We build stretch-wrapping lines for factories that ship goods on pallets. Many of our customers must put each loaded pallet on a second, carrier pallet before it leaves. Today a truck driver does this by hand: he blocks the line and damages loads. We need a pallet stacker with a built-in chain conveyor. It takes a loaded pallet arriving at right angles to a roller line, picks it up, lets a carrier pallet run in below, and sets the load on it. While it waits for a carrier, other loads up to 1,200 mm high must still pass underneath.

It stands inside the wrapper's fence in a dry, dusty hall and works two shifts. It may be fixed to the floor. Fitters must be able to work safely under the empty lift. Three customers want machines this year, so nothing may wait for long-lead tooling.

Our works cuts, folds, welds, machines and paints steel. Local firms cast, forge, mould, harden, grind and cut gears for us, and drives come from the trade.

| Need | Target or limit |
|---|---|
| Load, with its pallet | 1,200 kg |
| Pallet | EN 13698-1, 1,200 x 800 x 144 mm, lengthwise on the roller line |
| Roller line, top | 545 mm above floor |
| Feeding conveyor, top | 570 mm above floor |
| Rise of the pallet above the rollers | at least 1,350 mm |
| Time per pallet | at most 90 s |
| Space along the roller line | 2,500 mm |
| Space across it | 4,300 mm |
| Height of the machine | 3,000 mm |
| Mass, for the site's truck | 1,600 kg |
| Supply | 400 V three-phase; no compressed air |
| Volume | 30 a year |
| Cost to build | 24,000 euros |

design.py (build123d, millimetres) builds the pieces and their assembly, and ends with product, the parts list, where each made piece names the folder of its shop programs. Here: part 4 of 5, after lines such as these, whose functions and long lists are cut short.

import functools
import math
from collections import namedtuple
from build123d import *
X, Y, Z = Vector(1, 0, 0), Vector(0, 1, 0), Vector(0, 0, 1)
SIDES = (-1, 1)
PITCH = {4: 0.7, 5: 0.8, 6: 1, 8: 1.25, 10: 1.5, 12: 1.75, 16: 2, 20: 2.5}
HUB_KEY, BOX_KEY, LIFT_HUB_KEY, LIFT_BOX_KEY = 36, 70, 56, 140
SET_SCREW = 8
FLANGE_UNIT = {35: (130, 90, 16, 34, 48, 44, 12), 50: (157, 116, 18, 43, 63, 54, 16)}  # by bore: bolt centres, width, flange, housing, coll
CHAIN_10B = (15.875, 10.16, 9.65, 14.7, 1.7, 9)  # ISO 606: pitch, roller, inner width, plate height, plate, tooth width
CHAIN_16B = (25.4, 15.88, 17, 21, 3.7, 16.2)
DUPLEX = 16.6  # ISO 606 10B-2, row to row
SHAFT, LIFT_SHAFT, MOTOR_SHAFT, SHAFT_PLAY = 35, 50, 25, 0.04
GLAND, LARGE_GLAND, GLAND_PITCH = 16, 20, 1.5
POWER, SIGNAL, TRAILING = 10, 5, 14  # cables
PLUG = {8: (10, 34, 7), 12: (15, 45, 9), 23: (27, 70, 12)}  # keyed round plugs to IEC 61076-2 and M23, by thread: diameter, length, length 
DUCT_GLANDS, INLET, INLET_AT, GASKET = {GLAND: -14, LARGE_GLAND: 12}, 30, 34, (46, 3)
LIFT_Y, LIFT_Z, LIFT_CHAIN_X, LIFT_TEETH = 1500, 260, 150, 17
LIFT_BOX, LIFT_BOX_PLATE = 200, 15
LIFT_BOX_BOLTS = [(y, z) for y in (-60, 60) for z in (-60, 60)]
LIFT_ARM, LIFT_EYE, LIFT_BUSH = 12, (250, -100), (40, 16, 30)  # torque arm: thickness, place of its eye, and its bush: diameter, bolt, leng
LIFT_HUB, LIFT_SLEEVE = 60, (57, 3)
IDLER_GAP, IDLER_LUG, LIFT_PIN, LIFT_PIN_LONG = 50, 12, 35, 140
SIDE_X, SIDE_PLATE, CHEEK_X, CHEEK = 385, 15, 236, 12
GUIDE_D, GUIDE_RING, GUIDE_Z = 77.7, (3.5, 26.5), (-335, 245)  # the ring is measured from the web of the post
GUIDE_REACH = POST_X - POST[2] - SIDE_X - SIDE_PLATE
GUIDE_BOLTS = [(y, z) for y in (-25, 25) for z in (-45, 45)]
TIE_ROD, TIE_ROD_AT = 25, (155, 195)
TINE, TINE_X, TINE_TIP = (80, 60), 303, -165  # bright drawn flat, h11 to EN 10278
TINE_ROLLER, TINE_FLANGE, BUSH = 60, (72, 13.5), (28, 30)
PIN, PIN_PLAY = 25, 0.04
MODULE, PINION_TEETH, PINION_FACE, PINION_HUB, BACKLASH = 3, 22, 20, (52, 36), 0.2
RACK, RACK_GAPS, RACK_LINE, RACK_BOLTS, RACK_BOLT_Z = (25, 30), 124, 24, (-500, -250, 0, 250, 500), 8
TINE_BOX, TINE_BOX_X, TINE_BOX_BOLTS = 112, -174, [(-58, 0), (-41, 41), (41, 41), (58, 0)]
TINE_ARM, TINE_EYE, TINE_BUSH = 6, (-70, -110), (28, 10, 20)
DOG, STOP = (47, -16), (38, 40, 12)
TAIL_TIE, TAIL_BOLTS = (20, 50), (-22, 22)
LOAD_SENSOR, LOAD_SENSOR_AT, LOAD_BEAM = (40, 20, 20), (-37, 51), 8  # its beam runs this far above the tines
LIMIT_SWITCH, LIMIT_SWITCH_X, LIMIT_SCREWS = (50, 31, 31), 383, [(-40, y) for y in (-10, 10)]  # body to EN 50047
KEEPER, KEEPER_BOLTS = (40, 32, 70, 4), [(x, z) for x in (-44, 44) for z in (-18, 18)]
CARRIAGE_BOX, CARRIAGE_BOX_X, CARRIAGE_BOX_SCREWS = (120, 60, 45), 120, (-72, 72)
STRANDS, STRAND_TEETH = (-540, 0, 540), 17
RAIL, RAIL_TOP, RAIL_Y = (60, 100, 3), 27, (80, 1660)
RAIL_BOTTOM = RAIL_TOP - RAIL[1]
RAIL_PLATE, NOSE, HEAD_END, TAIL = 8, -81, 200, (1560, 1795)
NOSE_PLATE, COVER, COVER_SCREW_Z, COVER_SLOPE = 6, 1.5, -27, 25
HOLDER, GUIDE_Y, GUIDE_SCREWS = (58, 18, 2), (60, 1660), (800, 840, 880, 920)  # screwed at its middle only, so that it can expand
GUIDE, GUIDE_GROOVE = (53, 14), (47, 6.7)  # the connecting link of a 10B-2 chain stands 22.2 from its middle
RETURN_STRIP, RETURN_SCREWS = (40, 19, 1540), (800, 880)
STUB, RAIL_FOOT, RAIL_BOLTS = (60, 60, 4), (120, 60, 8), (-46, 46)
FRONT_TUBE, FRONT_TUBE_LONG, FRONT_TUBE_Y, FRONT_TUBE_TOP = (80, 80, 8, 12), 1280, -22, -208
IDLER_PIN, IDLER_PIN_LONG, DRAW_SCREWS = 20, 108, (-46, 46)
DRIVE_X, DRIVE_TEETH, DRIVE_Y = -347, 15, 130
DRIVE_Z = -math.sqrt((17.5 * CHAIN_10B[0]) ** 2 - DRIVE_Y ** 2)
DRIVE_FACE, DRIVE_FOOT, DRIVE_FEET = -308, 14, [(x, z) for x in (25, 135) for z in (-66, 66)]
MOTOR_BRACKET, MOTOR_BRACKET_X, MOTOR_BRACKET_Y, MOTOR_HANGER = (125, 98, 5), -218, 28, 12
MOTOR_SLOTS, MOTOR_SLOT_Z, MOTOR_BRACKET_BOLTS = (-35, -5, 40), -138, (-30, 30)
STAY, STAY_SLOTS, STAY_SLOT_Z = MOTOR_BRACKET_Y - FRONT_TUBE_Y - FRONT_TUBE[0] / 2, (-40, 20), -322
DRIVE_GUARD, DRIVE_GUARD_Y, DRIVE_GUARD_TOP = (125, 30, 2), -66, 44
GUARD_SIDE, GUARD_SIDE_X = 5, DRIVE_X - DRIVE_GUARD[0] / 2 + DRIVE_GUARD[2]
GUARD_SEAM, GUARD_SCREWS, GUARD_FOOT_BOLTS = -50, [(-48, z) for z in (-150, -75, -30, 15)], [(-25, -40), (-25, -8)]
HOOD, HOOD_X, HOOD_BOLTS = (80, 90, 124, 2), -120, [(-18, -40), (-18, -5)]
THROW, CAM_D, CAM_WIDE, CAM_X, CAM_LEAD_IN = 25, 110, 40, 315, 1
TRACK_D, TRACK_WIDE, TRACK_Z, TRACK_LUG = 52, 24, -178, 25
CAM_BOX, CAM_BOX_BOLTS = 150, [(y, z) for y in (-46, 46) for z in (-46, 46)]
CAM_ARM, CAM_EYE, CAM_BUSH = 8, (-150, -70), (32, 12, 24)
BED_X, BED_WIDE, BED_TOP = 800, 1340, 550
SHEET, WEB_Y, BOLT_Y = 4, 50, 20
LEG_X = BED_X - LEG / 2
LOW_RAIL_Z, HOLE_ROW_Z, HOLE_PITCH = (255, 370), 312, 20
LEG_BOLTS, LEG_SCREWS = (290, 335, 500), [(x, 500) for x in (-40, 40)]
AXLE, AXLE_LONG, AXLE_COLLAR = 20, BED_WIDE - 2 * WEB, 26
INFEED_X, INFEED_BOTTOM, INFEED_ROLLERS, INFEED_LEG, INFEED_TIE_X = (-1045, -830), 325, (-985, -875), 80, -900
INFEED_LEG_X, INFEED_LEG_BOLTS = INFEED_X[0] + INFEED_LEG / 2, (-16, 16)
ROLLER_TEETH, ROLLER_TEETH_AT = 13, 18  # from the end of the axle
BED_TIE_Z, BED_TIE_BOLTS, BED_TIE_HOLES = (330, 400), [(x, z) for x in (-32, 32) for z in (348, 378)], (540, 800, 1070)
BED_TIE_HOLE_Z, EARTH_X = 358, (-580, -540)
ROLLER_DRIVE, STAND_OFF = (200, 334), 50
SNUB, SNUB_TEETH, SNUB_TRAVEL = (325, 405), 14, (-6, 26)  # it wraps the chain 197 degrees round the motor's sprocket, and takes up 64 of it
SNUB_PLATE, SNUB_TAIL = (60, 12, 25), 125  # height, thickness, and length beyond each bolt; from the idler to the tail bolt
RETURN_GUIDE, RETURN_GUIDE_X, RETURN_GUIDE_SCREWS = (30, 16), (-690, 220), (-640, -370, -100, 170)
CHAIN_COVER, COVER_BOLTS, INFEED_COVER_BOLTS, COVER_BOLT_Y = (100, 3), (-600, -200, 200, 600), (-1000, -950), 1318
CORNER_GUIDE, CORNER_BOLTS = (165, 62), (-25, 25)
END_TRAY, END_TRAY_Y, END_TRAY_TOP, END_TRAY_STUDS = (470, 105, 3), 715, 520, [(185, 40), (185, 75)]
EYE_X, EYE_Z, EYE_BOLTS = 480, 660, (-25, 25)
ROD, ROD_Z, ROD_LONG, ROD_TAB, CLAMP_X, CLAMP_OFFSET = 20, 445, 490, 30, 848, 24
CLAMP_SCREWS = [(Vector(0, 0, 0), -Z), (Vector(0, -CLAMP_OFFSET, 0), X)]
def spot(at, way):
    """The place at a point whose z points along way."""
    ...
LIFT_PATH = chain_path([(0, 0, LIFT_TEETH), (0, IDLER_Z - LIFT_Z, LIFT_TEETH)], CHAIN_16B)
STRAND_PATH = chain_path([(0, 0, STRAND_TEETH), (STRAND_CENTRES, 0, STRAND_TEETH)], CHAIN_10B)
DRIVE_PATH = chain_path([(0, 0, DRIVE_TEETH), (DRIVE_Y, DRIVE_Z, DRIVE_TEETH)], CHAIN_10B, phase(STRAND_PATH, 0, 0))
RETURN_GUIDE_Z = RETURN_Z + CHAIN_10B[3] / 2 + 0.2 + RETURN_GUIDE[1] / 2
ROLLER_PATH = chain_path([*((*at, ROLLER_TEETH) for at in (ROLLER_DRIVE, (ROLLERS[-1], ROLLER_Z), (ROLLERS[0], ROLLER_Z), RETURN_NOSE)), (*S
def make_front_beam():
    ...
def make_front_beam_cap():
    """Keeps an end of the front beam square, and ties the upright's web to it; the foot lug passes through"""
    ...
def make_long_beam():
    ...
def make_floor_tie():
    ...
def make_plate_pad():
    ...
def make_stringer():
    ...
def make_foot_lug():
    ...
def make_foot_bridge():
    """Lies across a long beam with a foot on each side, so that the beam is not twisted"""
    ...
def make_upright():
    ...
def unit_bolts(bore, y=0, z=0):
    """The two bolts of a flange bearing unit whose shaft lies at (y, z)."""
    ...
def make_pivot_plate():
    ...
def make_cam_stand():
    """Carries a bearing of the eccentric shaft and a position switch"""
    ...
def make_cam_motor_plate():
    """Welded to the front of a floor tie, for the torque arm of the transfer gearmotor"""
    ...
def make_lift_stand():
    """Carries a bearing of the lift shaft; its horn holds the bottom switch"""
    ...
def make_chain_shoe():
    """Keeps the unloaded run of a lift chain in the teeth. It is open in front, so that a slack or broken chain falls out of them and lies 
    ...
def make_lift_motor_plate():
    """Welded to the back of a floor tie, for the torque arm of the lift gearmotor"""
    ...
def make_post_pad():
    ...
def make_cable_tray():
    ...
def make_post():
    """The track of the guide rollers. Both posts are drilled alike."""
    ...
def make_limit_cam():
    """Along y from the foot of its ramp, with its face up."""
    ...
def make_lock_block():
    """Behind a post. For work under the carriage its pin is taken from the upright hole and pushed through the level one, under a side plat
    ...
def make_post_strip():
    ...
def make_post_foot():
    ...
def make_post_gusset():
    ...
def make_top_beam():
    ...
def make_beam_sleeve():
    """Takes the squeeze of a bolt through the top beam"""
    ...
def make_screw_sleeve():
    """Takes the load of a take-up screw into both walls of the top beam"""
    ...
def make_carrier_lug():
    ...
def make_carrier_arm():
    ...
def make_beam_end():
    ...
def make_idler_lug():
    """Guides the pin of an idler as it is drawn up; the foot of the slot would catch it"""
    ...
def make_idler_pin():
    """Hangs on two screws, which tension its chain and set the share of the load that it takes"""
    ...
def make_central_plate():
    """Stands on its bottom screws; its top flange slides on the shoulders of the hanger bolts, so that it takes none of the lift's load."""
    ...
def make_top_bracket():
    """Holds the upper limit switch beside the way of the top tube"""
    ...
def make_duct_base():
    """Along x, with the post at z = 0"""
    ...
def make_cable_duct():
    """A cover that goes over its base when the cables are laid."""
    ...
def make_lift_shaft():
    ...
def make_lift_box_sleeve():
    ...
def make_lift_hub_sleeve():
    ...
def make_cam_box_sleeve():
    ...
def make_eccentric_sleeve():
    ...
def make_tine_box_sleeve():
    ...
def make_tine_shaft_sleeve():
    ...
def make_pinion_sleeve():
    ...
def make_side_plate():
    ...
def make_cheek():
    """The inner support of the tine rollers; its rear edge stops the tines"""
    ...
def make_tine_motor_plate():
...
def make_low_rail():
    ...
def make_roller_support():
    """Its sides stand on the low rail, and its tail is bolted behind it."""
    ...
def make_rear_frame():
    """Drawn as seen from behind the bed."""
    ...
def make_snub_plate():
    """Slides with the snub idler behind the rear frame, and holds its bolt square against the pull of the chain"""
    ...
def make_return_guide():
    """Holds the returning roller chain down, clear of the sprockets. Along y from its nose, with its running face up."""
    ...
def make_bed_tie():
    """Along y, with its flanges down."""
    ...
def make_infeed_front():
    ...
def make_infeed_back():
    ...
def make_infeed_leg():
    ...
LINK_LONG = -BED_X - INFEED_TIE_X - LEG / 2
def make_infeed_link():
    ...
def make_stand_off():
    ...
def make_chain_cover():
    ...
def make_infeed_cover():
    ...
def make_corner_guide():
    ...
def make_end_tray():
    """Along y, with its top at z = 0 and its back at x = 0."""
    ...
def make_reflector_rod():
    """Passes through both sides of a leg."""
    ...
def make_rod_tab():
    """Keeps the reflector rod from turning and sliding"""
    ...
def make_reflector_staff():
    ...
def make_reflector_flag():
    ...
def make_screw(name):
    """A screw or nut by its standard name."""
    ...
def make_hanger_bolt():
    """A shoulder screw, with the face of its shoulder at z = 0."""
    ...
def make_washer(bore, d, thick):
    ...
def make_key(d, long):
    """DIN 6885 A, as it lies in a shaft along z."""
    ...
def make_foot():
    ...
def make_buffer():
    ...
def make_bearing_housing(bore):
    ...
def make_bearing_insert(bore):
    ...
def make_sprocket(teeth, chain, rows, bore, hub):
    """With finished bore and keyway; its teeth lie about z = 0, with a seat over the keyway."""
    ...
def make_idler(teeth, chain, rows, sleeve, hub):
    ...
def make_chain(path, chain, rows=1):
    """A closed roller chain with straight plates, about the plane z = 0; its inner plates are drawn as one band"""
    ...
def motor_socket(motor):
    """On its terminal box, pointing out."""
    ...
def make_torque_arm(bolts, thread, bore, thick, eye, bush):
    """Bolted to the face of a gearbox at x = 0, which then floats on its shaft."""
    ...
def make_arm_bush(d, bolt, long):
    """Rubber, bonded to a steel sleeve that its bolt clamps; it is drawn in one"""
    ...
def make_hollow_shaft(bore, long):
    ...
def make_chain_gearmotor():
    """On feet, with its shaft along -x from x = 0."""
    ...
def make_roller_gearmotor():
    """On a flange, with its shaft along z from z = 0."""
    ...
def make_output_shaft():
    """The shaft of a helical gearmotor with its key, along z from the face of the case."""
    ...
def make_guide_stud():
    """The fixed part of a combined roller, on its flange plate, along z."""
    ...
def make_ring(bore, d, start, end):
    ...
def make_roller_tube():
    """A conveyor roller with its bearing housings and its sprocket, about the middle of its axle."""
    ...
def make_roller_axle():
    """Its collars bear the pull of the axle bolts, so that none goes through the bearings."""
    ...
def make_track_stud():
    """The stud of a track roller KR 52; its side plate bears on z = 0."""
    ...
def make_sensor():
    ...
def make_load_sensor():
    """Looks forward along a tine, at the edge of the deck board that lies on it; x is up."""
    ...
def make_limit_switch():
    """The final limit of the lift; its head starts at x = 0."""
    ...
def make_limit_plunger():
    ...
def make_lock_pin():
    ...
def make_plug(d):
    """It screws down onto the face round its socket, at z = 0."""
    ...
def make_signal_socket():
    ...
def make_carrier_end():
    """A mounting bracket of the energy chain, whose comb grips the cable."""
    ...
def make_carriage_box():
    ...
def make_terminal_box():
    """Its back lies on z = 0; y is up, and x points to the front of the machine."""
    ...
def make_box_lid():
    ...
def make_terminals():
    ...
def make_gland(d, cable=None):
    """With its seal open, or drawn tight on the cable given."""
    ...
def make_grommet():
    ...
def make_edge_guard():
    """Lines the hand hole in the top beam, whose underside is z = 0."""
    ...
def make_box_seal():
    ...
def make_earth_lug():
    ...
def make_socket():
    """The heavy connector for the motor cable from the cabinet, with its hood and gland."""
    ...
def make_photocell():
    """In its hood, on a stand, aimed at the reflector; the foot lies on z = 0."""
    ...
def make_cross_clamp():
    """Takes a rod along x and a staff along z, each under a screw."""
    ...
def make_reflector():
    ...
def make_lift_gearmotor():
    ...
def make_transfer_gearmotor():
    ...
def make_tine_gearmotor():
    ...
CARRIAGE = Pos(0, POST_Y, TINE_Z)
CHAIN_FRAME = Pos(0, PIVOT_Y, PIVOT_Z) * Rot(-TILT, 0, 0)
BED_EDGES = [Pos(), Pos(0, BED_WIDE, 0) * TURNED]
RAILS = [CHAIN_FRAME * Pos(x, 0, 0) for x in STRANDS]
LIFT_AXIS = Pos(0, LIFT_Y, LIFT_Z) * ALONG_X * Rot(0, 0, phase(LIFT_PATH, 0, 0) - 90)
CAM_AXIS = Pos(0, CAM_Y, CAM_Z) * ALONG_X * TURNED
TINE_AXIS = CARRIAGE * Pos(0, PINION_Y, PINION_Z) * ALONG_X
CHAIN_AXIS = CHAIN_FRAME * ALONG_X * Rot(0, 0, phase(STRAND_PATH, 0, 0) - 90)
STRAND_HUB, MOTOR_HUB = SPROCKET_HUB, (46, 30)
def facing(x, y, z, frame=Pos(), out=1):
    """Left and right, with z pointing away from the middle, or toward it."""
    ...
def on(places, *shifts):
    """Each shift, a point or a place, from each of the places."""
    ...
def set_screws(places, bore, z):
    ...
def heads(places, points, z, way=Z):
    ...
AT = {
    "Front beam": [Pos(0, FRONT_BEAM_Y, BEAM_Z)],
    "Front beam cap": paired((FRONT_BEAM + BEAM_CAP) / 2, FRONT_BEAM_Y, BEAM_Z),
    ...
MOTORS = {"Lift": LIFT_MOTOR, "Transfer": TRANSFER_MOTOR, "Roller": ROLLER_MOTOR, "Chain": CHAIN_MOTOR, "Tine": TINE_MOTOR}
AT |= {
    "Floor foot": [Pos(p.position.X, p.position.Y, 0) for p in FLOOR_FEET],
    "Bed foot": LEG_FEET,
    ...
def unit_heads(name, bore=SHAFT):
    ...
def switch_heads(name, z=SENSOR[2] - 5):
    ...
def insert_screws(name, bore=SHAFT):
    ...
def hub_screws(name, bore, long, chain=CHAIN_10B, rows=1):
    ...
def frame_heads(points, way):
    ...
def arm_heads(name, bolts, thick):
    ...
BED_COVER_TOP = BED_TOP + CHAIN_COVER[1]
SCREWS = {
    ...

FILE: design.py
    "Cam set screw": ("ISO4026 M8x8", insert_screws("Cam insert") + set_screws(AT["Eccentric"], SHAFT, CAM_WIDE / 2)),
    "Cam switch screw": ("ISO4762 M4x16", switch_heads("Cam switch")),
    "Tie rod bolt": ("ISO4017 M10x30", facing(SIDE_X + SIDE_PLATE, *TIE_ROD_AT, CARRIAGE)),
    "Keeper bolt": ("ISO4017 M6x12", on(AT["Chain keeper"], *(spot((x, -KEEPER[3], z), -Y) for x, z in KEEPER_BOLTS))),
    "Guide screw": ("ISO4762 M10x30", heads(AT["Guide stud"], GUIDE_BOLTS, -SIDE_PLATE, -Z)),
    "Pin screw": ("ISO4017 M10x20", on(AT["Pin washer"], (0, 0, 3))),
    "Rack screw": ("ISO10642 M8x40", on(AT["Rack"], *(spot((RACK[0] / 2, y, RACK_BOLT_Z - RACK_LINE), X) for y in RACK_BOLTS))),
    "Stop dog": ("ISO4762 M10x16", facing(TINE_X + TINE[0] / 2, *DOG, CARRIAGE)),
    "Tail bolt": ("ISO4017 M12x40", on(AT["Tail tie"], *(spot((s * TINE_X + x, TAIL_TIE[0], 0), Y) for s in SIDES for x in TAIL_BOLTS))),
    "Tine bearing bolt": ("ISO4017 M12x30", unit_heads("Tine bearing")),
    "Tine motor bolt": ("ISO4017 M8x20", arm_heads("Tine torque arm", TINE_BOX_BOLTS, TINE_ARM)),
    "Tine arm bolt": ("ISO4017 M10x30", on(AT["Tine arm bush"], (0, 0, TINE_BUSH[2]))),
    "Tine set screw": ("ISO4026 M8x8", insert_screws("Tine insert") + set_screws(AT["Pinion"], SHAFT, (PINION_HUB[1] - PINION_FACE) / 2)),
    "Tine switch screw": ("ISO4762 M4x16", switch_heads("Tine switch")),
    "Load sensor screw": ("ISO4762 M4x30", switch_heads("Load sensor", LOAD_SENSOR[2])),
    "Limit switch screw": ("ISO4762 M4x40", heads(AT["Limit switch"], LIMIT_SCREWS, LIMIT_SWITCH[2])),
    "Carriage box screw": ("ISO4762 M6x12", heads(AT["Carriage box"], [(x, 0) for x in CARRIAGE_BOX_SCREWS], 4)),
    "Track nut": ("ISO4035 M20x1.5", heads(AT["Track stud"], [(0, 0)], -TRACK_LUG, -Z)),
    "Rail bolt": ("ISO4017 M8x16", heads(AT["Rail foot"], [(x, 0) for x in RAIL_BOLTS], RAIL_FOOT[2])),
    "Chain guide screw": ("ISO10642 M4x16", heads(AT["Chain guide"], [(0, y) for y in GUIDE_SCREWS], GUIDE_GROOVE[1])),
    "Return screw": ("ISO4017 M6x20", heads(RAILS, [(0, y) for y in RETURN_SCREWS], RAIL_BOTTOM, -Z)),
    "Draw screw": ("ISO4017 M8x90", on(AT["Draw bar"], *(spot((x, RAIL_PLATE, 0), Y) * Rot(0, 0, 90) for x in DRAW_SCREWS))),
    "Draw nut": ("ISO4032 M8", on(AT["Draw bar"], *(spot((x, 0, 0), -Y) * Rot(0, 0, 90) for x in DRAW_SCREWS))),
    "Nose screw": ("ISO7380 M6x10", on(AT["Sprocket cover"], spot((0, -COVER, COVER_SCREW_Z), -Y))),
    "Rail bearing bolt": ("ISO4017 M12x35", unit_heads("Rail bearing")),
    "Rail bearing nut": ("ISO4032 M12", on(heads(AT["Rail bearing"], unit_bolts(SHAFT), -RAIL_PLATE, -Z), Rot(0, 0, 90))),
    "Pivot bolt": ("ISO4017 M12x30", unit_heads("Pivot bearing")),
    "Chain set screw": ("ISO4026 M8x8", insert_screws("Rail insert") + insert_screws("Pivot insert") + hub_screws("Strand sprocket", SHAFT, STRAND_HUB[1], rows=2) + hub_screws("Drive sprocket", SHAFT, STRAND_HUB[1])),
    "Chain motor set screw": ("ISO4026 M8x8", on(hub_screws("Chain motor sprocket", MOTOR_SHAFT, MOTOR_HUB[1]), (0, 0, SHAFT_PLAY / 2))),
    "Motor bracket bolt": ("ISO4017 M8x16", heads(AT["Motor bracket"], [(x, FRONT_TUBE_Y - MOTOR_BRACKET_Y) for x in MOTOR_BRACKET_BOLTS], MOTOR_BRACKET[2])),
    "Motor hanger bolt": ("ISO4017 M10x16", on(AT["Motor hanger"], *(spot((x, -MOTOR_BRACKET[2], MOTOR_SLOT_Z), -Y) for x in MOTOR_SLOTS[::2]))),
    "Motor stay bolt": ("ISO4017 M10x20", on(AT["Motor stay"], *(spot((x, -STAY, STAY_SLOT_Z), -Y) for x in STAY_SLOTS))),
    "Chain motor bolt": ("ISO4017 M10x25", frame_heads([(DRIVE_FACE + x, MOTOR_BRACKET_Y + MOTOR_HANGER + DRIVE_FOOT, DRIVE_Z + z) for x, z in DRIVE_FEET], Y)),
    "Guard screw": ("ISO7380 M5x8", frame_heads([(DRIVE_X - DRIVE_GUARD[0] / 2, y, z) for y, z in GUARD_SCREWS], -X)),
    "Guard foot screw": ("ISO4017 M6x12", heads(AT["Guard side"], GUARD_FOOT_BOLTS, FRONT_TUBE_TOP + GUARD_SIDE)),
    "Hood screw": ("ISO4017 M6x12", heads(AT["Hood"], HOOD_BOLTS, HOOD[3])),
    "Side bolt": ("ISO4017 M8x20", [p for edge, levels in zip(BED_EDGES, (LEG_BOLTS[:2], LEG_BOLTS[::2])) for z in levels for p in facing(SIDE_LONG / 2 - SHEET, BOLT_Y, z, edge, -1)]),
    "Tie bolt": ("ISO4017 M8x20", on(on([Pos(x, 0, 0) for x in (-LEG_X, LEG_X, INFEED_TIE_X)], *BED_EDGES), *(spot((x, WEB_Y, z), -Y) for x, z in BED_TIE_BOLTS))),
    "Leg screw": ("ISO7380 M8x8", on(AT["Leg"][:2], *(spot((x, WEB_Y, z), -Y) for x, z in LEG_SCREWS))),
    "Support bolt": ("ISO4017 M8x20", on(AT["Roller support"], *(spot((s * HOLE_PITCH, WEB_Y - SHEET, HOLE_ROW_Z), -Y) for s in SIDES))),
    "Earth bolt": ("ISO4017 M8x16", on(AT["Earth lug"], (0, 0, 1))),
    "Earth nut": ("ISO7040 M8", [spot((x, WEB_Y, HOLE_ROW_Z), Y) for x in EARTH_X]),
    "Infeed leg bolt": ("ISO4017 M8x20", heads(AT["Infeed leg"], [(x, BOLT_Y) for x in INFEED_LEG_BOLTS], INFEED_BOTTOM + SHEET)),
    "Link bolt": ("ISO4017 M8x65", on(AT["Infeed link"], (0, 0, LINK_LONG / 2 + SHEET))),
    "Link nut": ("ISO7040 M8", on(AT["Infeed link"], spot((0, 0, -LINK_LONG / 2 - SHEET), -Z))),
    "Axle bolt": ("ISO4017 M10x25", on(AT["Roller axle"], *(spot((0, 0, s * (AXLE_LONG / 2 + SHEET)), Z * s) for s in SIDES))),
    "Snub bolt": ("ISO4017 M16x70", on(AT["Roller idler sleeve"], (0, 0, 10))),
    "Snub nut": ("ISO7040 M16", on(AT["Snub washer"], (0, 0, 3))),
    "Snub tail bolt": ("ISO4017 M12x35", heads(AT["Snub plate"], [(SNUB_TAIL, 0)], -SHEET, -Z)),
    "Return guide screw": ("ISO4017 M6x25", [spot((x, BED_WIDE - WEB_Y, RETURN_GUIDE_Z), Y) for x in RETURN_GUIDE_SCREWS]),
    "Roller motor bolt": ("ISO4017 M10x65", on(AT["Stand-off"], (0, 0, STAND_OFF / 2 + SHEET))),

    "Roller set screw": ("ISO4026 M8x8", on(hub_screws("Roller motor sprocket", MOTOR_SHAFT, MOTOR_HUB[1]), (0, 0, SHAFT_PLAY / 2))),
    "Cover screw": ("ISO7380 M6x16", [Pos(x, COVER_BOLT_Y, BED_COVER_TOP) for x in COVER_BOLTS + INFEED_COVER_BOLTS[:1]]),
    "Cover stud": ("ISO4017 M6x35", [spot((INFEED_COVER_BOLTS[1], COVER_BOLT_Y, BED_TOP - SHEET), -Z)]),
    "Corner screw": ("ISO7380 M6x20", [Pos(LEG_X + x, COVER_BOLT_Y, BED_COVER_TOP + CHAIN_COVER[1]) for x in CORNER_BOLTS]),
    "Photocell screw": ("ISO4017 M6x20", heads(AT["Photocell"], [(x, 0) for x in EYE_BOLTS], 4)),
    "End tray bolt": ("ISO4017 M8x20", [spot((BED_X + END_TRAY[2], y, BED_TIE_HOLE_Z), X) for y in BED_TIE_HOLES[:2]]),
    "End tray nut": ("ISO7040 M8", [spot((BED_X - SHEET, y, BED_TIE_HOLE_Z), -X) for y in BED_TIE_HOLES[:2]]),
    "End tray stud": ("ISO4017 M6x25", heads(AT["End tray"], [(x, y) for y, x in END_TRAY_STUDS], -END_TRAY[2], -Z)),
    "Rod bolt": ("ISO4017 M8x20", [spot((BED_X + SHEET, BOLT_Y, ROD_Z - ROD_TAB), X)]),
    "Reflector screw": ("ISO4762 M4x12", on(AT["Reflector"], (0, 0, 8))),
    "Cross clamp screw": ("ISO4017 M8x12", on(AT["Cross clamp"], *(spot(at + way * (ROD / 2 + 12), way) for at, way in CLAMP_SCREWS))),
}


def nuts(name, grip):
    """A self-locking nut on each of these screws."""
    standard, places = SCREWS[name]
    return "ISO7040 " + standard.split()[1].split("x")[0], on(places, spot((0, 0, -grip), -Z))


SCREWS |= {
    "Side nut": nuts("Side bolt", 2 * SHEET),
    "Tie nut": nuts("Tie bolt", 2 * SHEET),
    "Support nut": nuts("Support bolt", 2 * SHEET),
    "Infeed leg nut": nuts("Infeed leg bolt", 2 * SHEET),
    "Snub tail nut": nuts("Snub tail bolt", SHEET + SNUB_PLATE[1]),
    "Rod nut": nuts("Rod bolt", 2 * SHEET),
    "Cover nut": nuts("Cover screw", SHEET + CHAIN_COVER[1]),
    "Cover stud nut": nuts("Cover stud", SHEET + CHAIN_COVER[1]),
    "Corner nut": nuts("Corner screw", SHEET + 2 * CHAIN_COVER[1]),
    "Photocell nut": nuts("Photocell screw", SHEET + CHAIN_COVER[1] + 4),
    "Stud nut": nuts("End tray stud", END_TRAY[2]),
}
AT |= {name: places for name, (_, places) in SCREWS.items()}


def placed(name, piece=None):
    piece = make_screw(SCREWS[name][0]) if piece is None else piece
    return [place * piece for place in AT[name]]


if __name__ == "__main__":
    assembly = Compound(children=[
        *placed("Plate pad", make_plate_pad()),  # Plate pad
        *placed("Stringer", make_stringer()),  # Stringer
        *placed("Foot lug", make_foot_lug()),  # Foot lug
        *placed("Foot bridge", make_foot_bridge()),  # Foot bridge
        *placed("Upright", make_upright()),  # Upright
        *placed("Front beam cap", make_front_beam_cap()),  # Front beam cap
        *placed("Pivot plate", make_pivot_plate()),  # Pivot plate
        *placed("Cam stand", make_cam_stand()),  # Cam stand
        *placed("Cam motor plate", make_cam_motor_plate()),  # Cam motor plate
        *placed("Lift stand", make_lift_stand()),  # Lift stand
        *placed("Lift motor plate", make_lift_motor_plate()),  # Lift motor plate
        *placed("Chain shoe", make_chain_shoe()),  # Chain shoe
        *placed("Post pad", make_post_pad()),  # Post pad
        *placed("Beam sleeve", make_beam_sleeve()),  # Beam sleeve
        *placed("Screw sleeve", make_screw_sleeve()),  # Screw sleeve
        *placed("Carrier lug", make_carrier_lug()),  # Carrier lug
        *placed("Beam end", make_beam_end()),  # Beam end
        *placed("Idler lug", make_idler_lug()),  # Idler lug
        *placed("Central plate", make_central_plate()),  # Central plate
        *placed("Top bracket", make_top_bracket()),  # Top bracket
        *placed("Duct base", make_duct_base()),  # Duct base
        *placed("Cable duct", make_cable_duct()),  # Cable duct
        *placed("Front tube", make_front_tube()),  # Front tube
        *placed("Conduit", make_conduit()),  # Conduit
        *placed("Rear tube", make_rear_tube()),  # Rear tube
        *placed("Track lug", make_track_lug()),  # Track lug
        *placed("Rail", make_rail()),  # Rail
        *placed("Guide holder", make_guide_holder()),  # Guide holder
        *placed("Head plate", make_head_plate()),  # Head plate
        *placed("Head floor", make_head_floor()),  # Head floor
        *placed("Nose plate", make_nose_plate()),  # Nose plate
        *placed("Tail plate", make_tail_plate()),  # Tail plate
        *placed("Draw bar", make_draw_bar()),  # Draw bar
        *placed("Stub", make_stub()),  # Stub
        *placed("Rail foot", make_rail_foot()),  # Rail foot
        *placed("Motor bracket", make_motor_bracket()),  # Motor bracket
        *placed("Motor stay", make_motor_stay()),  # Motor stay
        *placed("Motor hanger", make_motor_hanger()),  # Motor hanger
        *placed("Drive guard", make_drive_guard()),  # Drive guard
        *placed("Guard front", make_guard_front()),  # Guard front
        *placed("Guard side", make_guard_side()),  # Guard side
        *placed("Hood", make_hood()),  # Hood
        *placed("Front beam", make_front_beam()),  # Front beam
        *placed("Long beam", make_long_beam()),  # Long beam
        *placed("Floor tie", make_floor_tie()),  # Floor tie
        *placed("Top beam", make_top_beam()),  # Top beam
        *placed("Post", make_post()),  # Post
        *placed("Post strip", make_post_strip()),  # Post strip
        *placed("Post foot", make_post_foot()),  # Post foot
        *placed("Post gusset", make_post_gusset()),  # Post gusset
        *placed("Limit cam", make_limit_cam()),  # Limit cam
        *placed("Lock block", make_lock_block()),  # Lock block
        *placed("Side plate", make_side_plate()),  # Side plate
        *placed("Cheek", make_cheek()),  # Cheek
        *placed("Anchor tube", make_anchor_tube()),  # Anchor tube
        *placed("Cross tube", make_cross_tube()),  # Cross tube
        *placed("Top tube", make_top_tube()),  # Top tube
        *placed("Tine stop", make_tine_stop()),  # Tine stop
        *placed("Chain comb", make_chain_comb()),  # Chain comb
        *placed("Tine motor plate", make_tine_motor_plate()),  # Tine motor plate
        *placed("Carrier arm", make_carrier_arm()),  # Carrier arm
        *placed("Left tine", make_left_tine()),  # Left tine
        *placed("Right tine", make_right_tine()),  # Right tine
        *placed("Tail tie", make_tail_tie()),  # Tail tie
        *placed("Chain keeper", make_chain_keeper()),  # Chain keeper
        *placed("Cable tray", make_cable_tray()),  # Cable tray
        *placed("Lift shaft", make_lift_shaft()),  # Lift shaft
        *placed("Eccentric shaft", make_eccentric_shaft()),  # Eccentric shaft
        *placed("Tine shaft", make_tine_shaft()),  # Tine shaft
        *placed("Chain shaft", make_chain_shaft()),  # Chain shaft
        *placed("Eccentric", make_eccentric()),  # Eccentric
        *placed("Rack", make_rack()),  # Rack
        *placed("Pinion", make_pinion()),  # Pinion
        *placed("Tine roller", make_tine_roller()),  # Tine roller
        *placed("Roller pin", make_roller_pin()),  # Roller pin
        *placed("Idler pin", make_idler_pin()),  # Idler pin
        *placed("Take-up pin", make_take_up_pin()),  # Take-up pin
        *placed("Tie rod", make_tie_rod()),  # Tie rod
        *placed("Leg sole", make_leg_sole()),  # Leg sole
        *placed("Infeed link", make_infeed_link()),  # Infeed link
        *placed("Stand-off", make_stand_off()),  # Stand-off
        *placed("Snub plate", make_snub_plate()),  # Snub plate
        *placed("Lift box sleeve", make_lift_box_sleeve()),  # Lift box sleeve
        *placed("Lift hub sleeve", make_lift_hub_sleeve()),  # Lift hub sleeve
        *placed("Cam box sleeve", make_cam_box_sleeve()),  # Cam box sleeve
        *placed("Eccentric sleeve", make_eccentric_sleeve()),  # Eccentric sleeve
        *placed("Tine box sleeve", make_tine_box_sleeve()),  # Tine box sleeve
        *placed("Tine shaft sleeve", make_tine_shaft_sleeve()),  # Tine shaft sleeve
        *placed("Pinion sleeve", make_pinion_sleeve()),  # Pinion sleeve
        *placed("Rod tab", make_rod_tab()),  # Rod tab
        *placed("Reflector staff", make_reflector_staff()),  # Reflector staff
        *placed("Reflector flag", make_reflector_flag()),  # Reflector flag
        *placed("Reflector rod", make_reflector_rod()),  # Reflector rod
        *placed("Leg", make_leg()),  # Leg
        *placed("Low rail", make_low_rail()),  # Low rail
        *placed("Rear frame", make_rear_frame()),  # Rear frame
        *placed("Roller support", make_roller_support()),  # Roller support
        *placed("Bed tie", make_bed_tie()),  # Bed tie
        *placed("Infeed front", make_infeed_front()),  # Infeed front
        *placed("Infeed back", make_infeed_back()),  # Infeed back
        *placed("Infeed leg", make_infeed_leg()),  # Infeed leg
        *placed("Chain cover", make_chain_cover()),  # Chain cover
        *placed("Infeed cover", make_infeed_cover()),  # Infeed cover
        *placed("Corner guide", make_corner_guide()),  # Corner guide
        *placed("End tray", make_end_tray()),  # End tray
        *placed("Sprocket cover", make_sprocket_cover()),  # Sprocket cover
        *placed("Chain guide", make_chain_guide()),  # Chain guide
        *placed("Return strip", make_return_strip()),  # Return strip
        *placed("Return guide", make_return_guide()),  # Return guide
        *placed("Short sleeve", make_short_sleeve()),  # Short sleeve
        *placed("Middle sleeve", make_middle_sleeve()),  # Middle sleeve
        *placed("Long sleeve", make_long_sleeve()),  # Long sleeve
        *placed("Roller tube", make_roller_tube()),  # Roller tube
        *placed("Roller axle", make_roller_axle()),  # Roller axle
        *placed("Floor foot", make_foot()),  # Floor foot
        *placed("Bed foot", make_foot()),  # Bed foot
        *placed("Bottom buffer", make_buffer()),  # Bottom buffer
        *placed("Top buffer", make_buffer()),  # Top buffer
        *placed("Terminal box", make_terminal_box()),  # Terminal box
        *placed("Box lid", make_box_lid()),  # Box lid
        *placed("Terminals", make_terminals()),  # Terminals
        *placed("Gland", make_gland(GLAND)),  # Gland
        *placed("Duct gland", make_gland(GLAND, SIGNAL)),  # Duct gland
        *placed("Large gland", make_gland(LARGE_GLAND)),  # Large gland
        *placed("Carriage gland", make_gland(GLAND)),  # Carriage gland
        *placed("Large carriage gland", make_gland(LARGE_GLAND)),  # Large carriage gland
        *placed("Grommet", make_grommet()),  # Grommet
        *placed("Edge guard", make_edge_guard()),  # Edge guard
        *placed("Fixed carrier end", make_carrier_end()),  # Fixed carrier end
        *placed("Moving carrier end", make_carrier_end()),  # Moving carrier end
        *placed("Box seal", make_box_seal()),  # Box seal
        *placed("Earth lug", make_earth_lug()),  # Earth lug
        *placed("Floor earth lug", make_earth_lug()),  # Floor earth lug
        *placed("Socket gasket", make_washer(INLET, *GASKET)),  # Socket gasket
        *placed("Supply socket", make_socket()),  # Supply socket
        *placed("Signal socket", make_signal_socket()),  # Signal socket
        *placed("Carriage box", make_carriage_box()),  # Carriage box
        *placed("Lift gearmotor", make_lift_gearmotor()),  # Lift gearmotor
        *placed("Lift output", make_hollow_shaft(LIFT_SHAFT, LIFT_BOX)),  # Lift output
        *placed("Transfer gearmotor", make_transfer_gearmotor()),  # Transfer gearmotor
        *placed("Transfer output", make_hollow_shaft(SHAFT, CAM_BOX)),  # Transfer output
        *placed("Tine gearmotor", make_tine_gearmotor()),  # Tine gearmotor
        *placed("Tine output", make_hollow_shaft(SHAFT, TINE_BOX)),  # Tine output
        *placed("Chain gearmotor", make_chain_gearmotor()),  # Chain gearmotor
        *placed("Chain motor shaft", make_output_shaft()),  # Chain motor shaft
        *placed("Roller gearmotor", make_roller_gearmotor()),  # Roller gearmotor
        *placed("Roller motor shaft", make_output_shaft()),  # Roller motor shaft
        *placed("Lift torque arm", make_torque_arm(LIFT_BOX_BOLTS, 12, LIFT_SHAFT, LIFT_ARM, LIFT_EYE, LIFT_BUSH)),  # Lift torque arm
        *placed("Lift arm bush", make_arm_bush(*LIFT_BUSH)),  # Lift arm bush
        *placed("Cam torque arm", make_torque_arm(CAM_BOX_BOLTS, 10, SHAFT, CAM_ARM, CAM_EYE, CAM_BUSH)),  # Cam torque arm
        *placed("Cam arm bush", make_arm_bush(*CAM_BUSH)),  # Cam arm bush
        *placed("Tine torque arm", make_torque_arm(TINE_BOX_BOLTS, 8, SHAFT, TINE_ARM, TINE_EYE, TINE_BUSH)),  # Tine torque arm
        *placed("Tine arm bush", make_arm_bush(*TINE_BUSH)),  # Tine arm bush
        *placed("Lift box key", make_key(LIFT_SHAFT, LIFT_BOX_KEY)),  # Lift box key
        *placed("Lift hub key", make_key(LIFT_SHAFT, LIFT_HUB_KEY)),  # Lift hub key
        *placed("Transfer box key", make_key(SHAFT, BOX_KEY)),  # Transfer box key
        *placed("Tine box key", make_key(SHAFT, BOX_KEY)),  # Tine box key
        *placed("Eccentric key", make_key(SHAFT, HUB_KEY)),  # Eccentric key
        *placed("Pinion key", make_key(SHAFT, HUB_KEY)),  # Pinion key
        *placed("Chain key", make_key(SHAFT, HUB_KEY)),  # Chain key
        *placed("Lift bearing", make_bearing_housing(LIFT_SHAFT)),  # Lift bearing
        *placed("Lift insert", make_bearing_insert(LIFT_SHAFT)),  # Lift insert
        *placed("Cam bearing", make_bearing_housing(SHAFT)),  # Cam bearing
        *placed("Tine bearing", make_bearing_housing(SHAFT)),  # Tine bearing
        *placed("Rail bearing", make_bearing_housing(SHAFT)),  # Rail bearing
        *placed("Pivot bearing", make_bearing_housing(SHAFT)),  # Pivot bearing
        *placed("Cam insert", make_bearing_insert(SHAFT)),  # Cam insert
        *placed("Tine insert", make_bearing_insert(SHAFT)),  # Tine insert
        *placed("Rail insert", make_bearing_insert(SHAFT)),  # Rail insert
        *placed("Pivot insert", make_bearing_insert(SHAFT)),  # Pivot insert
        *placed("Lift sprocket", make_sprocket(LIFT_TEETH, CHAIN_16B, 1, LIFT_SHAFT, (90, LIFT_HUB))),  # Lift sprocket
        *placed("Strand sprocket", make_sprocket(STRAND_TEETH, CHAIN_10B, 2, SHAFT, STRAND_HUB)),  # Strand sprocket
        *placed("Drive sprocket", make_sprocket(DRIVE_TEETH, CHAIN_10B, 1, SHAFT, STRAND_HUB)),  # Drive sprocket
        *placed("Chain motor sprocket", make_sprocket(DRIVE_TEETH, CHAIN_10B, 1, MOTOR_SHAFT, MOTOR_HUB)),  # Chain motor sprocket
        *placed("Roller motor sprocket", make_sprocket(ROLLER_TEETH, CHAIN_10B, 1, MOTOR_SHAFT, MOTOR_HUB)),  # Roller motor sprocket
        *placed("Lift idler", make_idler(LIFT_TEETH, CHAIN_16B, 1, 48, (90, 40))),  # Lift idler
        *placed("Lift idler sleeve", make_ring(LIFT_PIN, 48, 0.2 - IDLER_GAP / 2, IDLER_GAP / 2 - 0.2)),  # Lift idler sleeve
        *placed("Strand idler", make_idler(STRAND_TEETH, CHAIN_10B, 2, 30, (58, 36))),  # Strand idler
        *placed("Strand idler sleeve", make_ring(IDLER_PIN, 30, 0.2 - RAIL[0] / 2, RAIL[0] / 2 - 0.2)),  # Strand idler sleeve
        *placed("Roller idler", make_idler(SNUB_TEETH, CHAIN_10B, 1, 30, (46, 14))),  # Roller idler
        *placed("Roller idler sleeve", make_ring(16.2, 30, -ROLLER_TEETH_AT, 10)),  # Roller idler sleeve
        *placed("Lift chain", make_chain(LIFT_PATH, CHAIN_16B)),  # Lift chain
        *placed("Strand chain", make_chain(STRAND_PATH, CHAIN_10B, 2)),  # Strand chain
        *placed("Drive chain", make_chain(DRIVE_PATH, CHAIN_10B)),  # Drive chain
        *placed("Roller chain", make_chain(ROLLER_PATH, CHAIN_10B)),  # Roller chain
        *placed("Guide stud", make_guide_stud()),  # Guide stud
        *placed("Guide roller", make_ring(40.1, GUIDE_D, GUIDE_REACH - GUIDE_RING[1], GUIDE_REACH - GUIDE_RING[0])),  # Guide roller
        *placed("Track stud", make_track_stud()),  # Track stud
        *placed("Track roller", make_ring(32.1, TRACK_D, 0.8, 0.8 + TRACK_WIDE)),  # Track roller
        *placed("Roller bush", make_washer(PIN, BUSH[0] + 0.04, BUSH[1])),  # Roller bush
        *placed("Take-up washer", make_washer(17, 30, 3)),  # Take-up washer
        *placed("Snub washer", make_washer(17, 30, 3)),  # Snub washer
        *placed("Pin washer", make_washer(11, 34, 3)),  # Pin washer
        *placed("Lock pin", make_lock_pin()),  # Lock pin
        *placed("Bottom switch", make_sensor()),  # Bottom switch
        *placed("Top switch", make_sensor()),  # Top switch
        *placed("Slack switch", make_sensor()),  # Slack switch
        *placed("Cam switch", make_sensor()),  # Cam switch
        *placed("Tine switch", make_sensor()),  # Tine switch
        *placed("Load sensor", make_load_sensor()),  # Load sensor
        *placed("Limit switch", make_limit_switch()),  # Limit switch
        *placed("Limit plunger", make_limit_plunger()),  # Limit plunger
        *placed("Photocell", make_photocell()),  # Photocell
        *placed("Reflector", make_reflector()),  # Reflector
        *placed("Cross clamp", make_cross_clamp()),  # Cross clamp
        *placed("Lift motor plug", make_plug(23)),  # Lift motor plug
        *placed("Transfer motor plug", make_plug(23)),  # Transfer motor plug
        *placed("Roller motor plug", make_plug(23)),  # Roller motor plug
        *placed("Chain motor plug", make_plug(23)),  # Chain motor plug
        *placed("Tine motor plug", make_plug(23)),  # Tine motor plug
        *placed("Encoder plug", make_plug(12)),  # Encoder plug
        *placed("Limit switch plug", make_plug(12)),  # Limit switch plug
        *placed("Bottom switch plug", make_plug(8)),  # Bottom switch plug
        *placed("Top switch plug", make_plug(8)),  # Top switch plug
        *placed("Slack switch plug", make_plug(8)),  # Slack switch plug
        *placed("Cam switch plug", make_plug(8)),  # Cam switch plug
        *placed("Tine switch plug", make_plug(8)),  # Tine switch plug
        *placed("Load sensor plug", make_plug(8)),  # Load sensor plug
        *placed("Photocell plug", make_plug(8)),  # Photocell plug
        *placed("Floor jack nut"),  # Floor jack nut
        *placed("Floor lock nut"),  # Floor lock nut
        *placed("Bed jack nut"),  # Bed jack nut
        *placed("Bed lock nut"),  # Bed lock nut
        *placed("Tray screw"),  # Tray screw
        *placed("Floor earth bolt"),  # Floor earth bolt
        *placed("Front beam screw"),  # Front beam screw
        *placed("Post bolt"),  # Post bolt
        *placed("Beam bolt"),  # Beam bolt
        *placed("Take-up screw"),  # Take-up screw
        *placed("Take-up nut"),  # Take-up nut
        *placed("Fixed carrier screw"),  # Fixed carrier screw
        *placed("Moving carrier screw"),  # Moving carrier screw
        *placed("Plate screw"),  # Plate screw
        *placed("Hanger bolt", make_hanger_bolt()),  # Hanger bolt
        *placed("Bracket bolt"),  # Bracket bolt
        *placed("Bracket nut"),  # Bracket nut
        *placed("Duct screw"),  # Duct screw
        *placed("Duct cover screw"),  # Duct cover screw
        *placed("Box screw"),  # Box screw
        *placed("Lid screw"),  # Lid screw
        *placed("Socket screw"),  # Socket screw
        *placed("Lift bearing bolt"),  # Lift bearing bolt
        *placed("Lift bearing nut"),  # Lift bearing nut
        *placed("Lift motor bolt"),  # Lift motor bolt
        *placed("Lift arm bolt"),  # Lift arm bolt
        *placed("Slack switch screw"),  # Slack switch screw
        *placed("Lift set screw"),  # Lift set screw
        *placed("Bottom switch screw"),  # Bottom switch screw
        *placed("Top switch screw"),  # Top switch screw
        *placed("Cam bearing bolt"),  # Cam bearing bolt
        *placed("Transfer motor bolt"),  # Transfer motor bolt
        *placed("Cam arm bolt"),  # Cam arm bolt
        *placed("Cam set screw"),  # Cam set screw
        *placed("Cam switch screw"),  # Cam switch screw
        *placed("Tie rod bolt"),  # Tie rod bolt
        *placed("Keeper bolt"),  # Keeper bolt
        *placed("Guide screw"),  # Guide screw
        *placed("Pin screw"),  # Pin screw
        *placed("Rack screw"),  # Rack screw
        *placed("Stop dog"),  # Stop dog
        *placed("Tail bolt"),  # Tail bolt
        *placed("Tine bearing bolt"),  # Tine bearing bolt
        *placed("Tine motor bolt"),  # Tine motor bolt
        *placed("Tine arm bolt"),  # Tine arm bolt
        *placed("Tine set screw"),  # Tine set screw
        *placed("Tine switch screw"),  # Tine switch screw
        *placed("Load sensor screw"),  # Load sensor screw
        *placed("Limit switch screw"),  # Limit switch screw
        *placed("Carriage box screw"),  # Carriage box screw
        *placed("Track nut"),  # Track nut
        *placed("Rail bolt"),  # Rail bolt
        *placed("Chain guide screw"),  # Chain guide screw
        *placed("Return screw"),  # Return screw
        *placed("Draw screw"),  # Draw screw
        *placed("Draw nut"),  # Draw nut
        *placed("Nose screw"),  # Nose screw
        *placed("Rail bearing bolt"),  # Rail bearing bolt
        *placed("Rail bearing nut"),  # Rail bearing nut
        *placed("Pivot bolt"),  # Pivot bolt
        *placed("Chain set screw"),  # Chain set screw
        *placed("Chain motor set screw"),  # Chain motor set screw
        *placed("Motor bracket bolt"),  # Motor bracket bolt
        *placed("Motor hanger bolt"),  # Motor hanger bolt
        *placed("Motor stay bolt"),  # Motor stay bolt
        *placed("Chain motor bolt"),  # Chain motor bolt
        *placed("Guard screw"),  # Guard screw
        *placed("Guard foot screw"),  # Guard foot screw
        *placed("Hood screw"),  # Hood screw
        *placed("Side bolt"),  # Side bolt
        *placed("Tie bolt"),  # Tie bolt
        *placed("Leg screw"),  # Leg screw
        *placed("Support bolt"),  # Support bolt
        *placed("Earth bolt"),  # Earth bolt
        *placed("Earth nut"),  # Earth nut
        *placed("Infeed leg bolt"),  # Infeed leg bolt
        *placed("Link bolt"),  # Link bolt
        *placed("Link nut"),  # Link nut
        *placed("Axle bolt"),  # Axle bolt
        *placed("Snub bolt"),  # Snub bolt
        *placed("Snub nut"),  # Snub nut
        *placed("Snub tail bolt"),  # Snub tail bolt
        *placed("Snub tail nut"),  # Snub tail nut
        *placed("Return guide screw"),  # Return guide screw
        *placed("Roller motor bolt"),  # Roller motor bolt
        *placed("Roller set screw"),  # Roller set screw
        *placed("Cover screw"),  # Cover screw
        *placed("Cover stud"),  # Cover stud
        *placed("Corner screw"),  # Corner screw
        *placed("Photocell screw"),  # Photocell screw
        *placed("End tray bolt"),  # End tray bolt
        *placed("End tray nut"),  # End tray nut
        *placed("End tray stud"),  # End tray stud
        *placed("Rod bolt"),  # Rod bolt
        *placed("Reflector screw"),  # Reflector screw
        *placed("Cross clamp screw"),  # Cross clamp screw
        *placed("Side nut"),  # Side nut
        *placed("Tie nut"),  # Tie nut
        *placed("Support nut"),  # Support nut
        *placed("Infeed leg nut"),  # Infeed leg nut
        *placed("Rod nut"),  # Rod nut
        *placed("Cover nut"),  # Cover nut
        *placed("Cover stud nut"),  # Cover stud nut
        *placed("Corner nut"),  # Corner nut
        *placed("Photocell nut"),  # Photocell nut
        *placed("Stud nut"),  # Stud nut
    ])

    STEEL, STRONG_STEEL, SHAFT_STEEL, TOUGH_STEEL, GALVANISED = "mild steel S235", "structural steel S355", "steel C45", "alloy steel 42CrMo4", "galvanised steel DX51D"
    GREY, BLUE, ZINC, BRIGHT, DARK = "#b3b5bd paint", "#22264f paint", "zinc steel", "steel", "blackened steel"

    def made(material, finish, names):
        return {name: {"folder": name.lower().replace(" ", "_").replace("-", "_"), "material": material, "finish": finish} for name in names.split(", ")}

    def bought(names, what, finish=BRIGHT, material=SHAFT_STEEL, **more):
        return {name: {"bought": what, "material": material, "finish": finish, **more} for name in names.split(", ")}

    def thread(d, start, end, male=False, pitch=None):
        return {"male": male, "d": d, "pitch": pitch or PITCH[d], "from": list(start), "to": list(end)}

    def set_thread(bore, outside, z):
        return [thread(SET_SCREW, (0, -outside / 2, z), (0, -bore / 2, z))]

    def hub_thread(bore, hub, chain=CHAIN_10B, rows=1):
        return set_thread(bore, hub[0], hub[1] - 7 - (chain[5] + DUPLEX * (rows - 1)) / 2)

    def face_threads(d, wide, bolts):
        return [thread(d, (s * wide / 2, y, z), (s * (wide / 2 - 2.2 * d), y, z)) for s in SIDES for y, z in bolts]

    def socket_thread(d, place):
        return [thread(d, place.position, (place * Pos(0, 0, PLUG[d][2])).position, True, 1)]

    def plugs(names, d, what, finish="black plastic", material="PA6"):
        return bought(names, what, finish, material, threads=[thread(d, (0, 0, 0), (0, 0, PLUG[d][2] + 1), pitch=1)])

    def gearmotor(name, output, what, kg, threads=()):
        what += ", IP55, with thermal protector and socket M23"
        threads = [*threads, *socket_thread(23, motor_socket(MOTORS[name]))]
        return {**bought(f"{name} gearmotor", what, "#6b7078 paint", "cast iron", grams=kg * 1000, threads=threads), **bought(output, what)}

    def arm_set(name, bush):
        what = f"gearbox torque arm with rubber bush {bush[1]} x {bush[0]} x {bush[2]}"
        return {**bought(f"{name} torque arm", what, "#6b7078 paint", STEEL), **bought(f"{name} arm bush", what, "black rubber", "rubber NR")}

    def flange_unit(bore, *places):
        what = f"two-bolt flange bearing unit, sealed, bore {bore}, bolts {FLANGE_UNIT[bore][0]} apart"
        collar, long = FLANGE_UNIT[bore][4:6]
        return {**bought(", ".join(f"{p} bearing" for p in places), what, "#77857f paint", "cast iron"),
                **bought(", ".join(f"{p} insert" for p in places), what, DARK, threads=set_thread(bore, collar, long - 5))}

    def every(names, picks=None):
        """All copies of the pieces named, or those picked by number."""
        return [f"{name}-{k}" for name in names.split(", ") for k in picks or range(1, len(AT[name]) + 1)]

    def share(names, k, of):
        """Part k, counted from 1, of the copies of each piece, when they are dealt out to so many like groups."""
        return [c for name in names.split(", ") for c in every(name)[(k - 1) * len(AT[name]) // of:k * len(AT[name]) // of]]

    def joined(how, names, to):
        """Each copy of the pieces named, to the copy of the other piece that it belongs to."""
        hosts = every(to)
        return [[copy, hosts[k * len(hosts) // len(AT[name])], how] for name in names.split(", ") for k, copy in enumerate(every(name))]

    def welded_across(names, to):
        return [[a, b, "weld"] for a in (every(names) if isinstance(names, str) else names) for b in (every(to) if isinstance(to, str) else to)]

    def place_of(copy):
        name, _, k = copy.rpartition("-")
        return AT[name][int(k) - 1]

    def axis_of(copy):
        return [round(v, 6) for v in Plane(place_of(copy)).z_dir]

    def put(copies, way, travel=150):
        return [{"put": every(copies) if isinstance(copies, str) else copies, "from": [round(v, 6) for v in way], "travel": travel}]

    def first(copies):
        return [{"put": every(copies) if isinstance(copies, str) else copies}]

    def axially(copies, travel=None, sense=1):
        """Each copy along its own axis; a screw by just over its length, a nut by 22."""
        ways = {}
        for copy in every(copies) if isinstance(copies, str) else copies:
            ways.setdefault((copy.rpartition("-")[0], *axis_of(copy)), []).append(copy)
        reach = lambda name: travel or int((SCREWS[name][0].split("x") + [20])[1]) + 2
        return [step for (name, *way), alike in ways.items() for step in put(alike, Vector(way) * sense, reach(name))]

    def one_by_one(names, travel=None, sense=1):
        return [step for copy in every(names) for step in axially([copy], travel, sense)]

    def from_sides(names, travel=150, sense=1):
        """Left copies from the left, right ones from the right; the parts of a bought unit together."""
        copies = every(names) if isinstance(names, str) else names
        return [step for s in SIDES for step in put([c for c in copies if place_of(c).position.X * s > 0], X * s * sense, travel)]

    def group(name, steps, way, travel):
        return [{"group": name, "steps": steps}, *put(["@" + name], way, travel)]

    def threaded(names):
        return [{"put": [copy], "in_place": "threaded"} for copy in every(names)]

    def hinge(name, body, copy, **more):
        return {"name": name, "type": "hinge", "on": body, "moves": name, "at": list(place_of(copy).position), "axis": axis_of(copy), **more}

    def counted(name):
        return range(1, len(AT[name]) + 1)

    UP, BACK = Plane(CHAIN_FRAME).z_dir, Plane(CHAIN_FRAME).y_dir

    # MAG welds on the floor frame, posts, top beam, carriage and rails; the long seams of strips and holders are stitched, 40 in 200
    WELDS = [
        *welded_across("Long beam", "Front beam, Floor tie"), *welded_across("Stringer", ["Front beam-1", "Floor tie-1"]),
        *welded_across(every("Foot lug", (1, 2)) + every("Upright, Front beam cap"), "Front beam"),
        *[[f"Front beam cap-{k}", f"{name}-{k}", "weld"] for k in counted("Front beam cap") for name in ("Upright", "Foot lug")],
        *[[f"Foot lug-{k + 2}", f"Long beam-{k}", "weld"] for k in counted("Long beam")], *joined("weld", "Foot bridge", "Long beam"),
        *joined("weld", "Pivot plate", "Upright"), *joined("weld", "Post pad", "Long beam"),
        *welded_across("Cam stand, Cam motor plate", ["Floor tie-1"]), *welded_across("Lift stand, Chain shoe", every("Floor tie", (2, 3))), *welded_across("Lift motor plate", ["Floor tie-3"]),
        *welded_across("Plate pad", ["Floor tie-2"]),
        *joined("weld", "Post strip, Post foot, Post gusset, Lock block", "Post"), *joined("weld", "Post gusset", "Post foot"), *welded_across("Limit cam", ["Post-2"]),
        *joined("weld", "Beam sleeve, Screw sleeve, Beam end, Idler lug, Carrier lug", "Top beam"),
        *welded_across("Side plate", "Anchor tube, Cross tube, Top tube"), *welded_across("Cheek", "Anchor tube, Cross tube"),
        *joined("weld", "Tine stop", "Side plate"), *joined("weld", "Chain comb, Carrier arm", "Anchor tube"), *welded_across("Tine motor plate", ["Cross tube-1"]),
        *joined("weld", "Conduit, Motor stay", "Front tube"), *joined("weld", "Track lug", "Rear tube"),
        *joined("weld", "Guide holder, Head plate, Tail plate", "Rail"), *joined("weld", "Head plate", "Head floor"), *joined("weld", "Head plate", "Nose plate"),
        *joined("weld", "Tail plate", "Draw bar"), *joined("weld", "Stub", "Head floor"),
        *[[f"Rail foot-{2 * k - n}", f"{host}-{k}", "weld"] for k in counted("Rail") for n, host in enumerate(("Rail", "Stub"))],
        *joined("weld", "Reflector flag", "Reflector staff"), *joined("weld", "Rod tab", "Reflector rod"),
    ]

    def post(k):
        s = SIDES[k - 1]
        return [*first([f"Post-{k}"]), *put([f"Post strip-{k}"], -Y), *put([f"Post foot-{k}"], -Z), *put([f"Post gusset-{k}"], X * s),
                *put([f"Lock block-{k}"], Y), *(put("Limit cam", Y) if s > 0 else [])]

    def rail(k):
        own = lambda names: share(names, k, len(STRANDS))
        return [*first(own("Rail")), *put(own("Guide holder"), UP), *[step for n, s in enumerate(SIDES) for name in ("Head plate", "Tail plate") for step in put([own(name)[n]], X * s)],
                *put(own("Nose plate"), -BACK), *put(own("Head floor"), -UP), *put(own("Stub"), -UP), *put(own("Rail foot"), -UP), *put(own("Draw bar"), BACK),
                *put(own("Chain guide"), UP), *axially(own("Chain guide screw")), {"put": own("Return strip"), "from": list(BACK), "travel": 1800}, *axially(own("Return screw")),
                *put(own("Strand idler, Strand idler sleeve"), UP), *put(own("Take-up pin"), X), *put(own("Draw nut"), UP), *axially(own("Draw screw"))]

    def tine_roller(k):
        return [*first([f"Tine roller-{k}"]), *axially(share("Roller bush", k, len(AT["Tine roller"])), 40)]

    def key_way(axis):
        return Plane(axis).y_dir

    FLOOR_STEPS = [
        *first("Front beam"), *put("Long beam", Y), *put("Floor tie", Z), *put("Stringer", Z), *put("Plate pad", -Y),
        *from_sides(every("Foot lug", (1, 2))), *put("Foot bridge", Z), *put(every("Foot lug", (3, 4)), Y),
        *put("Upright, Post pad, Cam stand, Cam motor plate, Lift stand, Lift motor plate, Chain shoe", Z), *put("Pivot plate", Z), *from_sides("Front beam cap"),
        *[step for k in counted("Floor foot") for step in group(f"floor foot {k}", first([f"Floor foot-{k}"]) + put([f"Floor jack nut-{k}"], Z, 160), -Z, 150)],
        *axially("Floor lock nut", 120), *put("Cable tray, Floor earth lug", Z), *axially("Tray screw, Floor earth bolt, Front beam screw"),
    ]
    LIFT_SHAFT_STEPS = [
        *first("Lift shaft"), *put("Lift box key", key_way(LIFT_AXIS), 20), *put("Lift gearmotor, Lift output", X, 400), *put("Lift torque arm, Lift arm bush", X, 200), *axially("Lift motor bolt"),
        *from_sides("Lift box sleeve", 200), *put("Lift hub key", key_way(LIFT_AXIS), 20), *from_sides("Lift sprocket"), *from_sides("Lift hub sleeve"), *from_sides("Lift bearing, Lift insert"),
        *axially("Lift set screw", 30),
    ]
    CAM_SHAFT_STEPS = [
        *first("Eccentric shaft"), *put("Transfer box key", key_way(CAM_AXIS), 20), *put("Transfer gearmotor, Transfer output", X, 450), *put("Cam torque arm, Cam arm bush", X, 300),
        *axially("Transfer motor bolt"), *from_sides("Cam box sleeve", 300), *from_sides("Cam bearing, Cam insert"), *from_sides("Eccentric sleeve"),
        *put("Eccentric key", key_way(CAM_AXIS), 20), *from_sides("Eccentric"), *axially("Cam set screw", 30),
    ]
    TINE_SHAFT_STEPS = [
        *first("Tine shaft"), *put("Tine box key", key_way(TINE_AXIS), 20), *put("Tine gearmotor, Tine output", -X, 350), *put("Tine torque arm, Tine arm bush", X, 600), *axially("Tine motor bolt"),
        *put("Tine box sleeve", -X, 250), *put("Tine shaft sleeve", X, 600), *put("Pinion key", key_way(TINE_AXIS), 20),
        *from_sides("Pinion"), *from_sides("Pinion sleeve"), *from_sides("Tine bearing, Tine insert"), *axially("Tine set screw", 30),
    ]
    CARRIAGE_STEPS = [
        *first(["Side plate-1"]), *put("Cross tube", X), *put("Cheek", Z, 400), *put("Tine motor plate", Z), *put("Anchor tube, Top tube", X, 800), *put(["Side plate-2"], X), *put("Tine stop", -Y, 200),
        *put("Chain comb, Carrier arm", -Y), *put("Tie rod", -Y, 250), *axially("Tie rod bolt"), *from_sides("Guide stud, Guide roller"), *axially("Guide screw"),
        *axially("Tine switch", 30), *one_by_one("Tine switch screw", 30), *one_by_one("Tine switch plug", 15),
        *axially("Carriage box", 40), *axially("Carriage box screw"), *axially("Carriage gland, Large carriage gland", 20),
        *[step for k in counted("Tine roller") for step in group(f"tine roller {k}", tine_roller(k), -Y if k <= 4 else Y, 150)],
        *one_by_one("Roller pin", 175, -1), *axially("Pin washer", 10), *axially("Pin screw"),
        *axially("Load sensor, Moving carrier end", 40), *axially("Load sensor screw, Moving carrier screw"), *axially("Load sensor plug", 15),
    ]
    TINE_STEPS = [
        *[step for k, name in enumerate(("Left tine", "Right tine"), 1) for step in group(name.lower(), first(name) + put([f"Rack-{k}"], X * SIDES[k - 1], 40) + axially(share("Rack screw", k, 2) + [f"Stop dog-{k}"]), -Y, 1900)],
        *put("Tail tie", Y), *axially("Tail bolt"),
        *group("tine drive", TINE_SHAFT_STEPS, Z, 300), *axially("Tine bearing bolt, Tine arm bolt"),
    ]

    TOP_BEAM_STEPS = [
        *first("Top beam"), *put("Beam sleeve", Y, 200), *put("Screw sleeve", Z), *from_sides("Beam end"), *put("Idler lug, Carrier lug", -Z),
        *put("Edge guard", -Z, 20), *axially("Fixed carrier end", 40), *axially("Fixed carrier screw"), *put("Lift idler, Lift idler sleeve", -Z), *from_sides("Idler pin"),
        *axially("Take-up washer", 20), *put("Take-up nut", Y), *axially("Take-up screw"), *put("Top bracket", Y), *axially("Bracket bolt, Bracket nut"), *axially("Top buffer", 20),
        *axially("Top switch", 30), *axially("Top switch screw"), *axially("Top switch plug, Grommet", 20),
    ]
    CHAIN_SHAFT_STEPS = [
        *first("Chain shaft"), *put(["Chain key-2"], key_way(CHAIN_AXIS), 20), *put(["Strand sprocket-2"], X, 700), *put("Long sleeve", X, 700), *put(every("Rail bearing, Rail insert", (3,)), X, 250),
        *put(every("Rail bearing, Rail insert", (2,)), -X, 700), *put("Middle sleeve", -X, 700), *put(["Chain key-4"], key_way(CHAIN_AXIS), 20), *put("Drive sprocket", -X, 400),
        *put("Short sleeve", -X, 400), *put(every("Rail bearing, Rail insert", (1,)), -X, 250), *put(every("Chain key", (1, 3)), key_way(CHAIN_AXIS), 20),
        *from_sides(every("Strand sprocket", (1, 3))), *from_sides("Pivot bearing, Pivot insert"), *axially("Chain set screw", 30),
    ]
    CHAIN_FRAME_STEPS = [
        *first("Front tube"), *put("Conduit", UP), *put("Motor stay", BACK), *put("Motor bracket", UP), *axially("Motor bracket bolt"), *put("Guard side", UP), *axially("Guard foot screw"),
        *[step for k in counted("Rail") for step in group(f"rail {k}", rail(k), UP, 300)],
        *group("rear tube", first("Rear tube") + put("Track lug", -UP) + from_sides("Track stud, Track roller", 60, -1) + axially("Track nut", 30), -UP, 100), *one_by_one("Rail bolt"),
        *put("Hood", -BACK), *axially("Hood screw"),
        *group("chain drive", first("Motor hanger") + put("Chain gearmotor, Chain motor shaft", BACK) + axially("Chain motor bolt") + put("Chain motor sprocket", -X, 50) + axially("Chain motor set screw", 30), BACK, 300),
        *axially("Motor hanger bolt, Motor stay bolt"), *group("chain shaft", CHAIN_SHAFT_STEPS, UP, 150),
        *put(every("Rail bearing nut")[::2], UP, 90), *put(every("Rail bearing nut")[1::2], -UP, 90), *axially("Rail bearing bolt"),
        *threaded("Strand chain, Drive chain"), *put("Sprocket cover", UP - BACK), *put("Guard front", -BACK), *put("Drive guard", UP, 300), *axially("Nose screw, Guard screw"), *axially("Chain motor plug", 15),
    ]
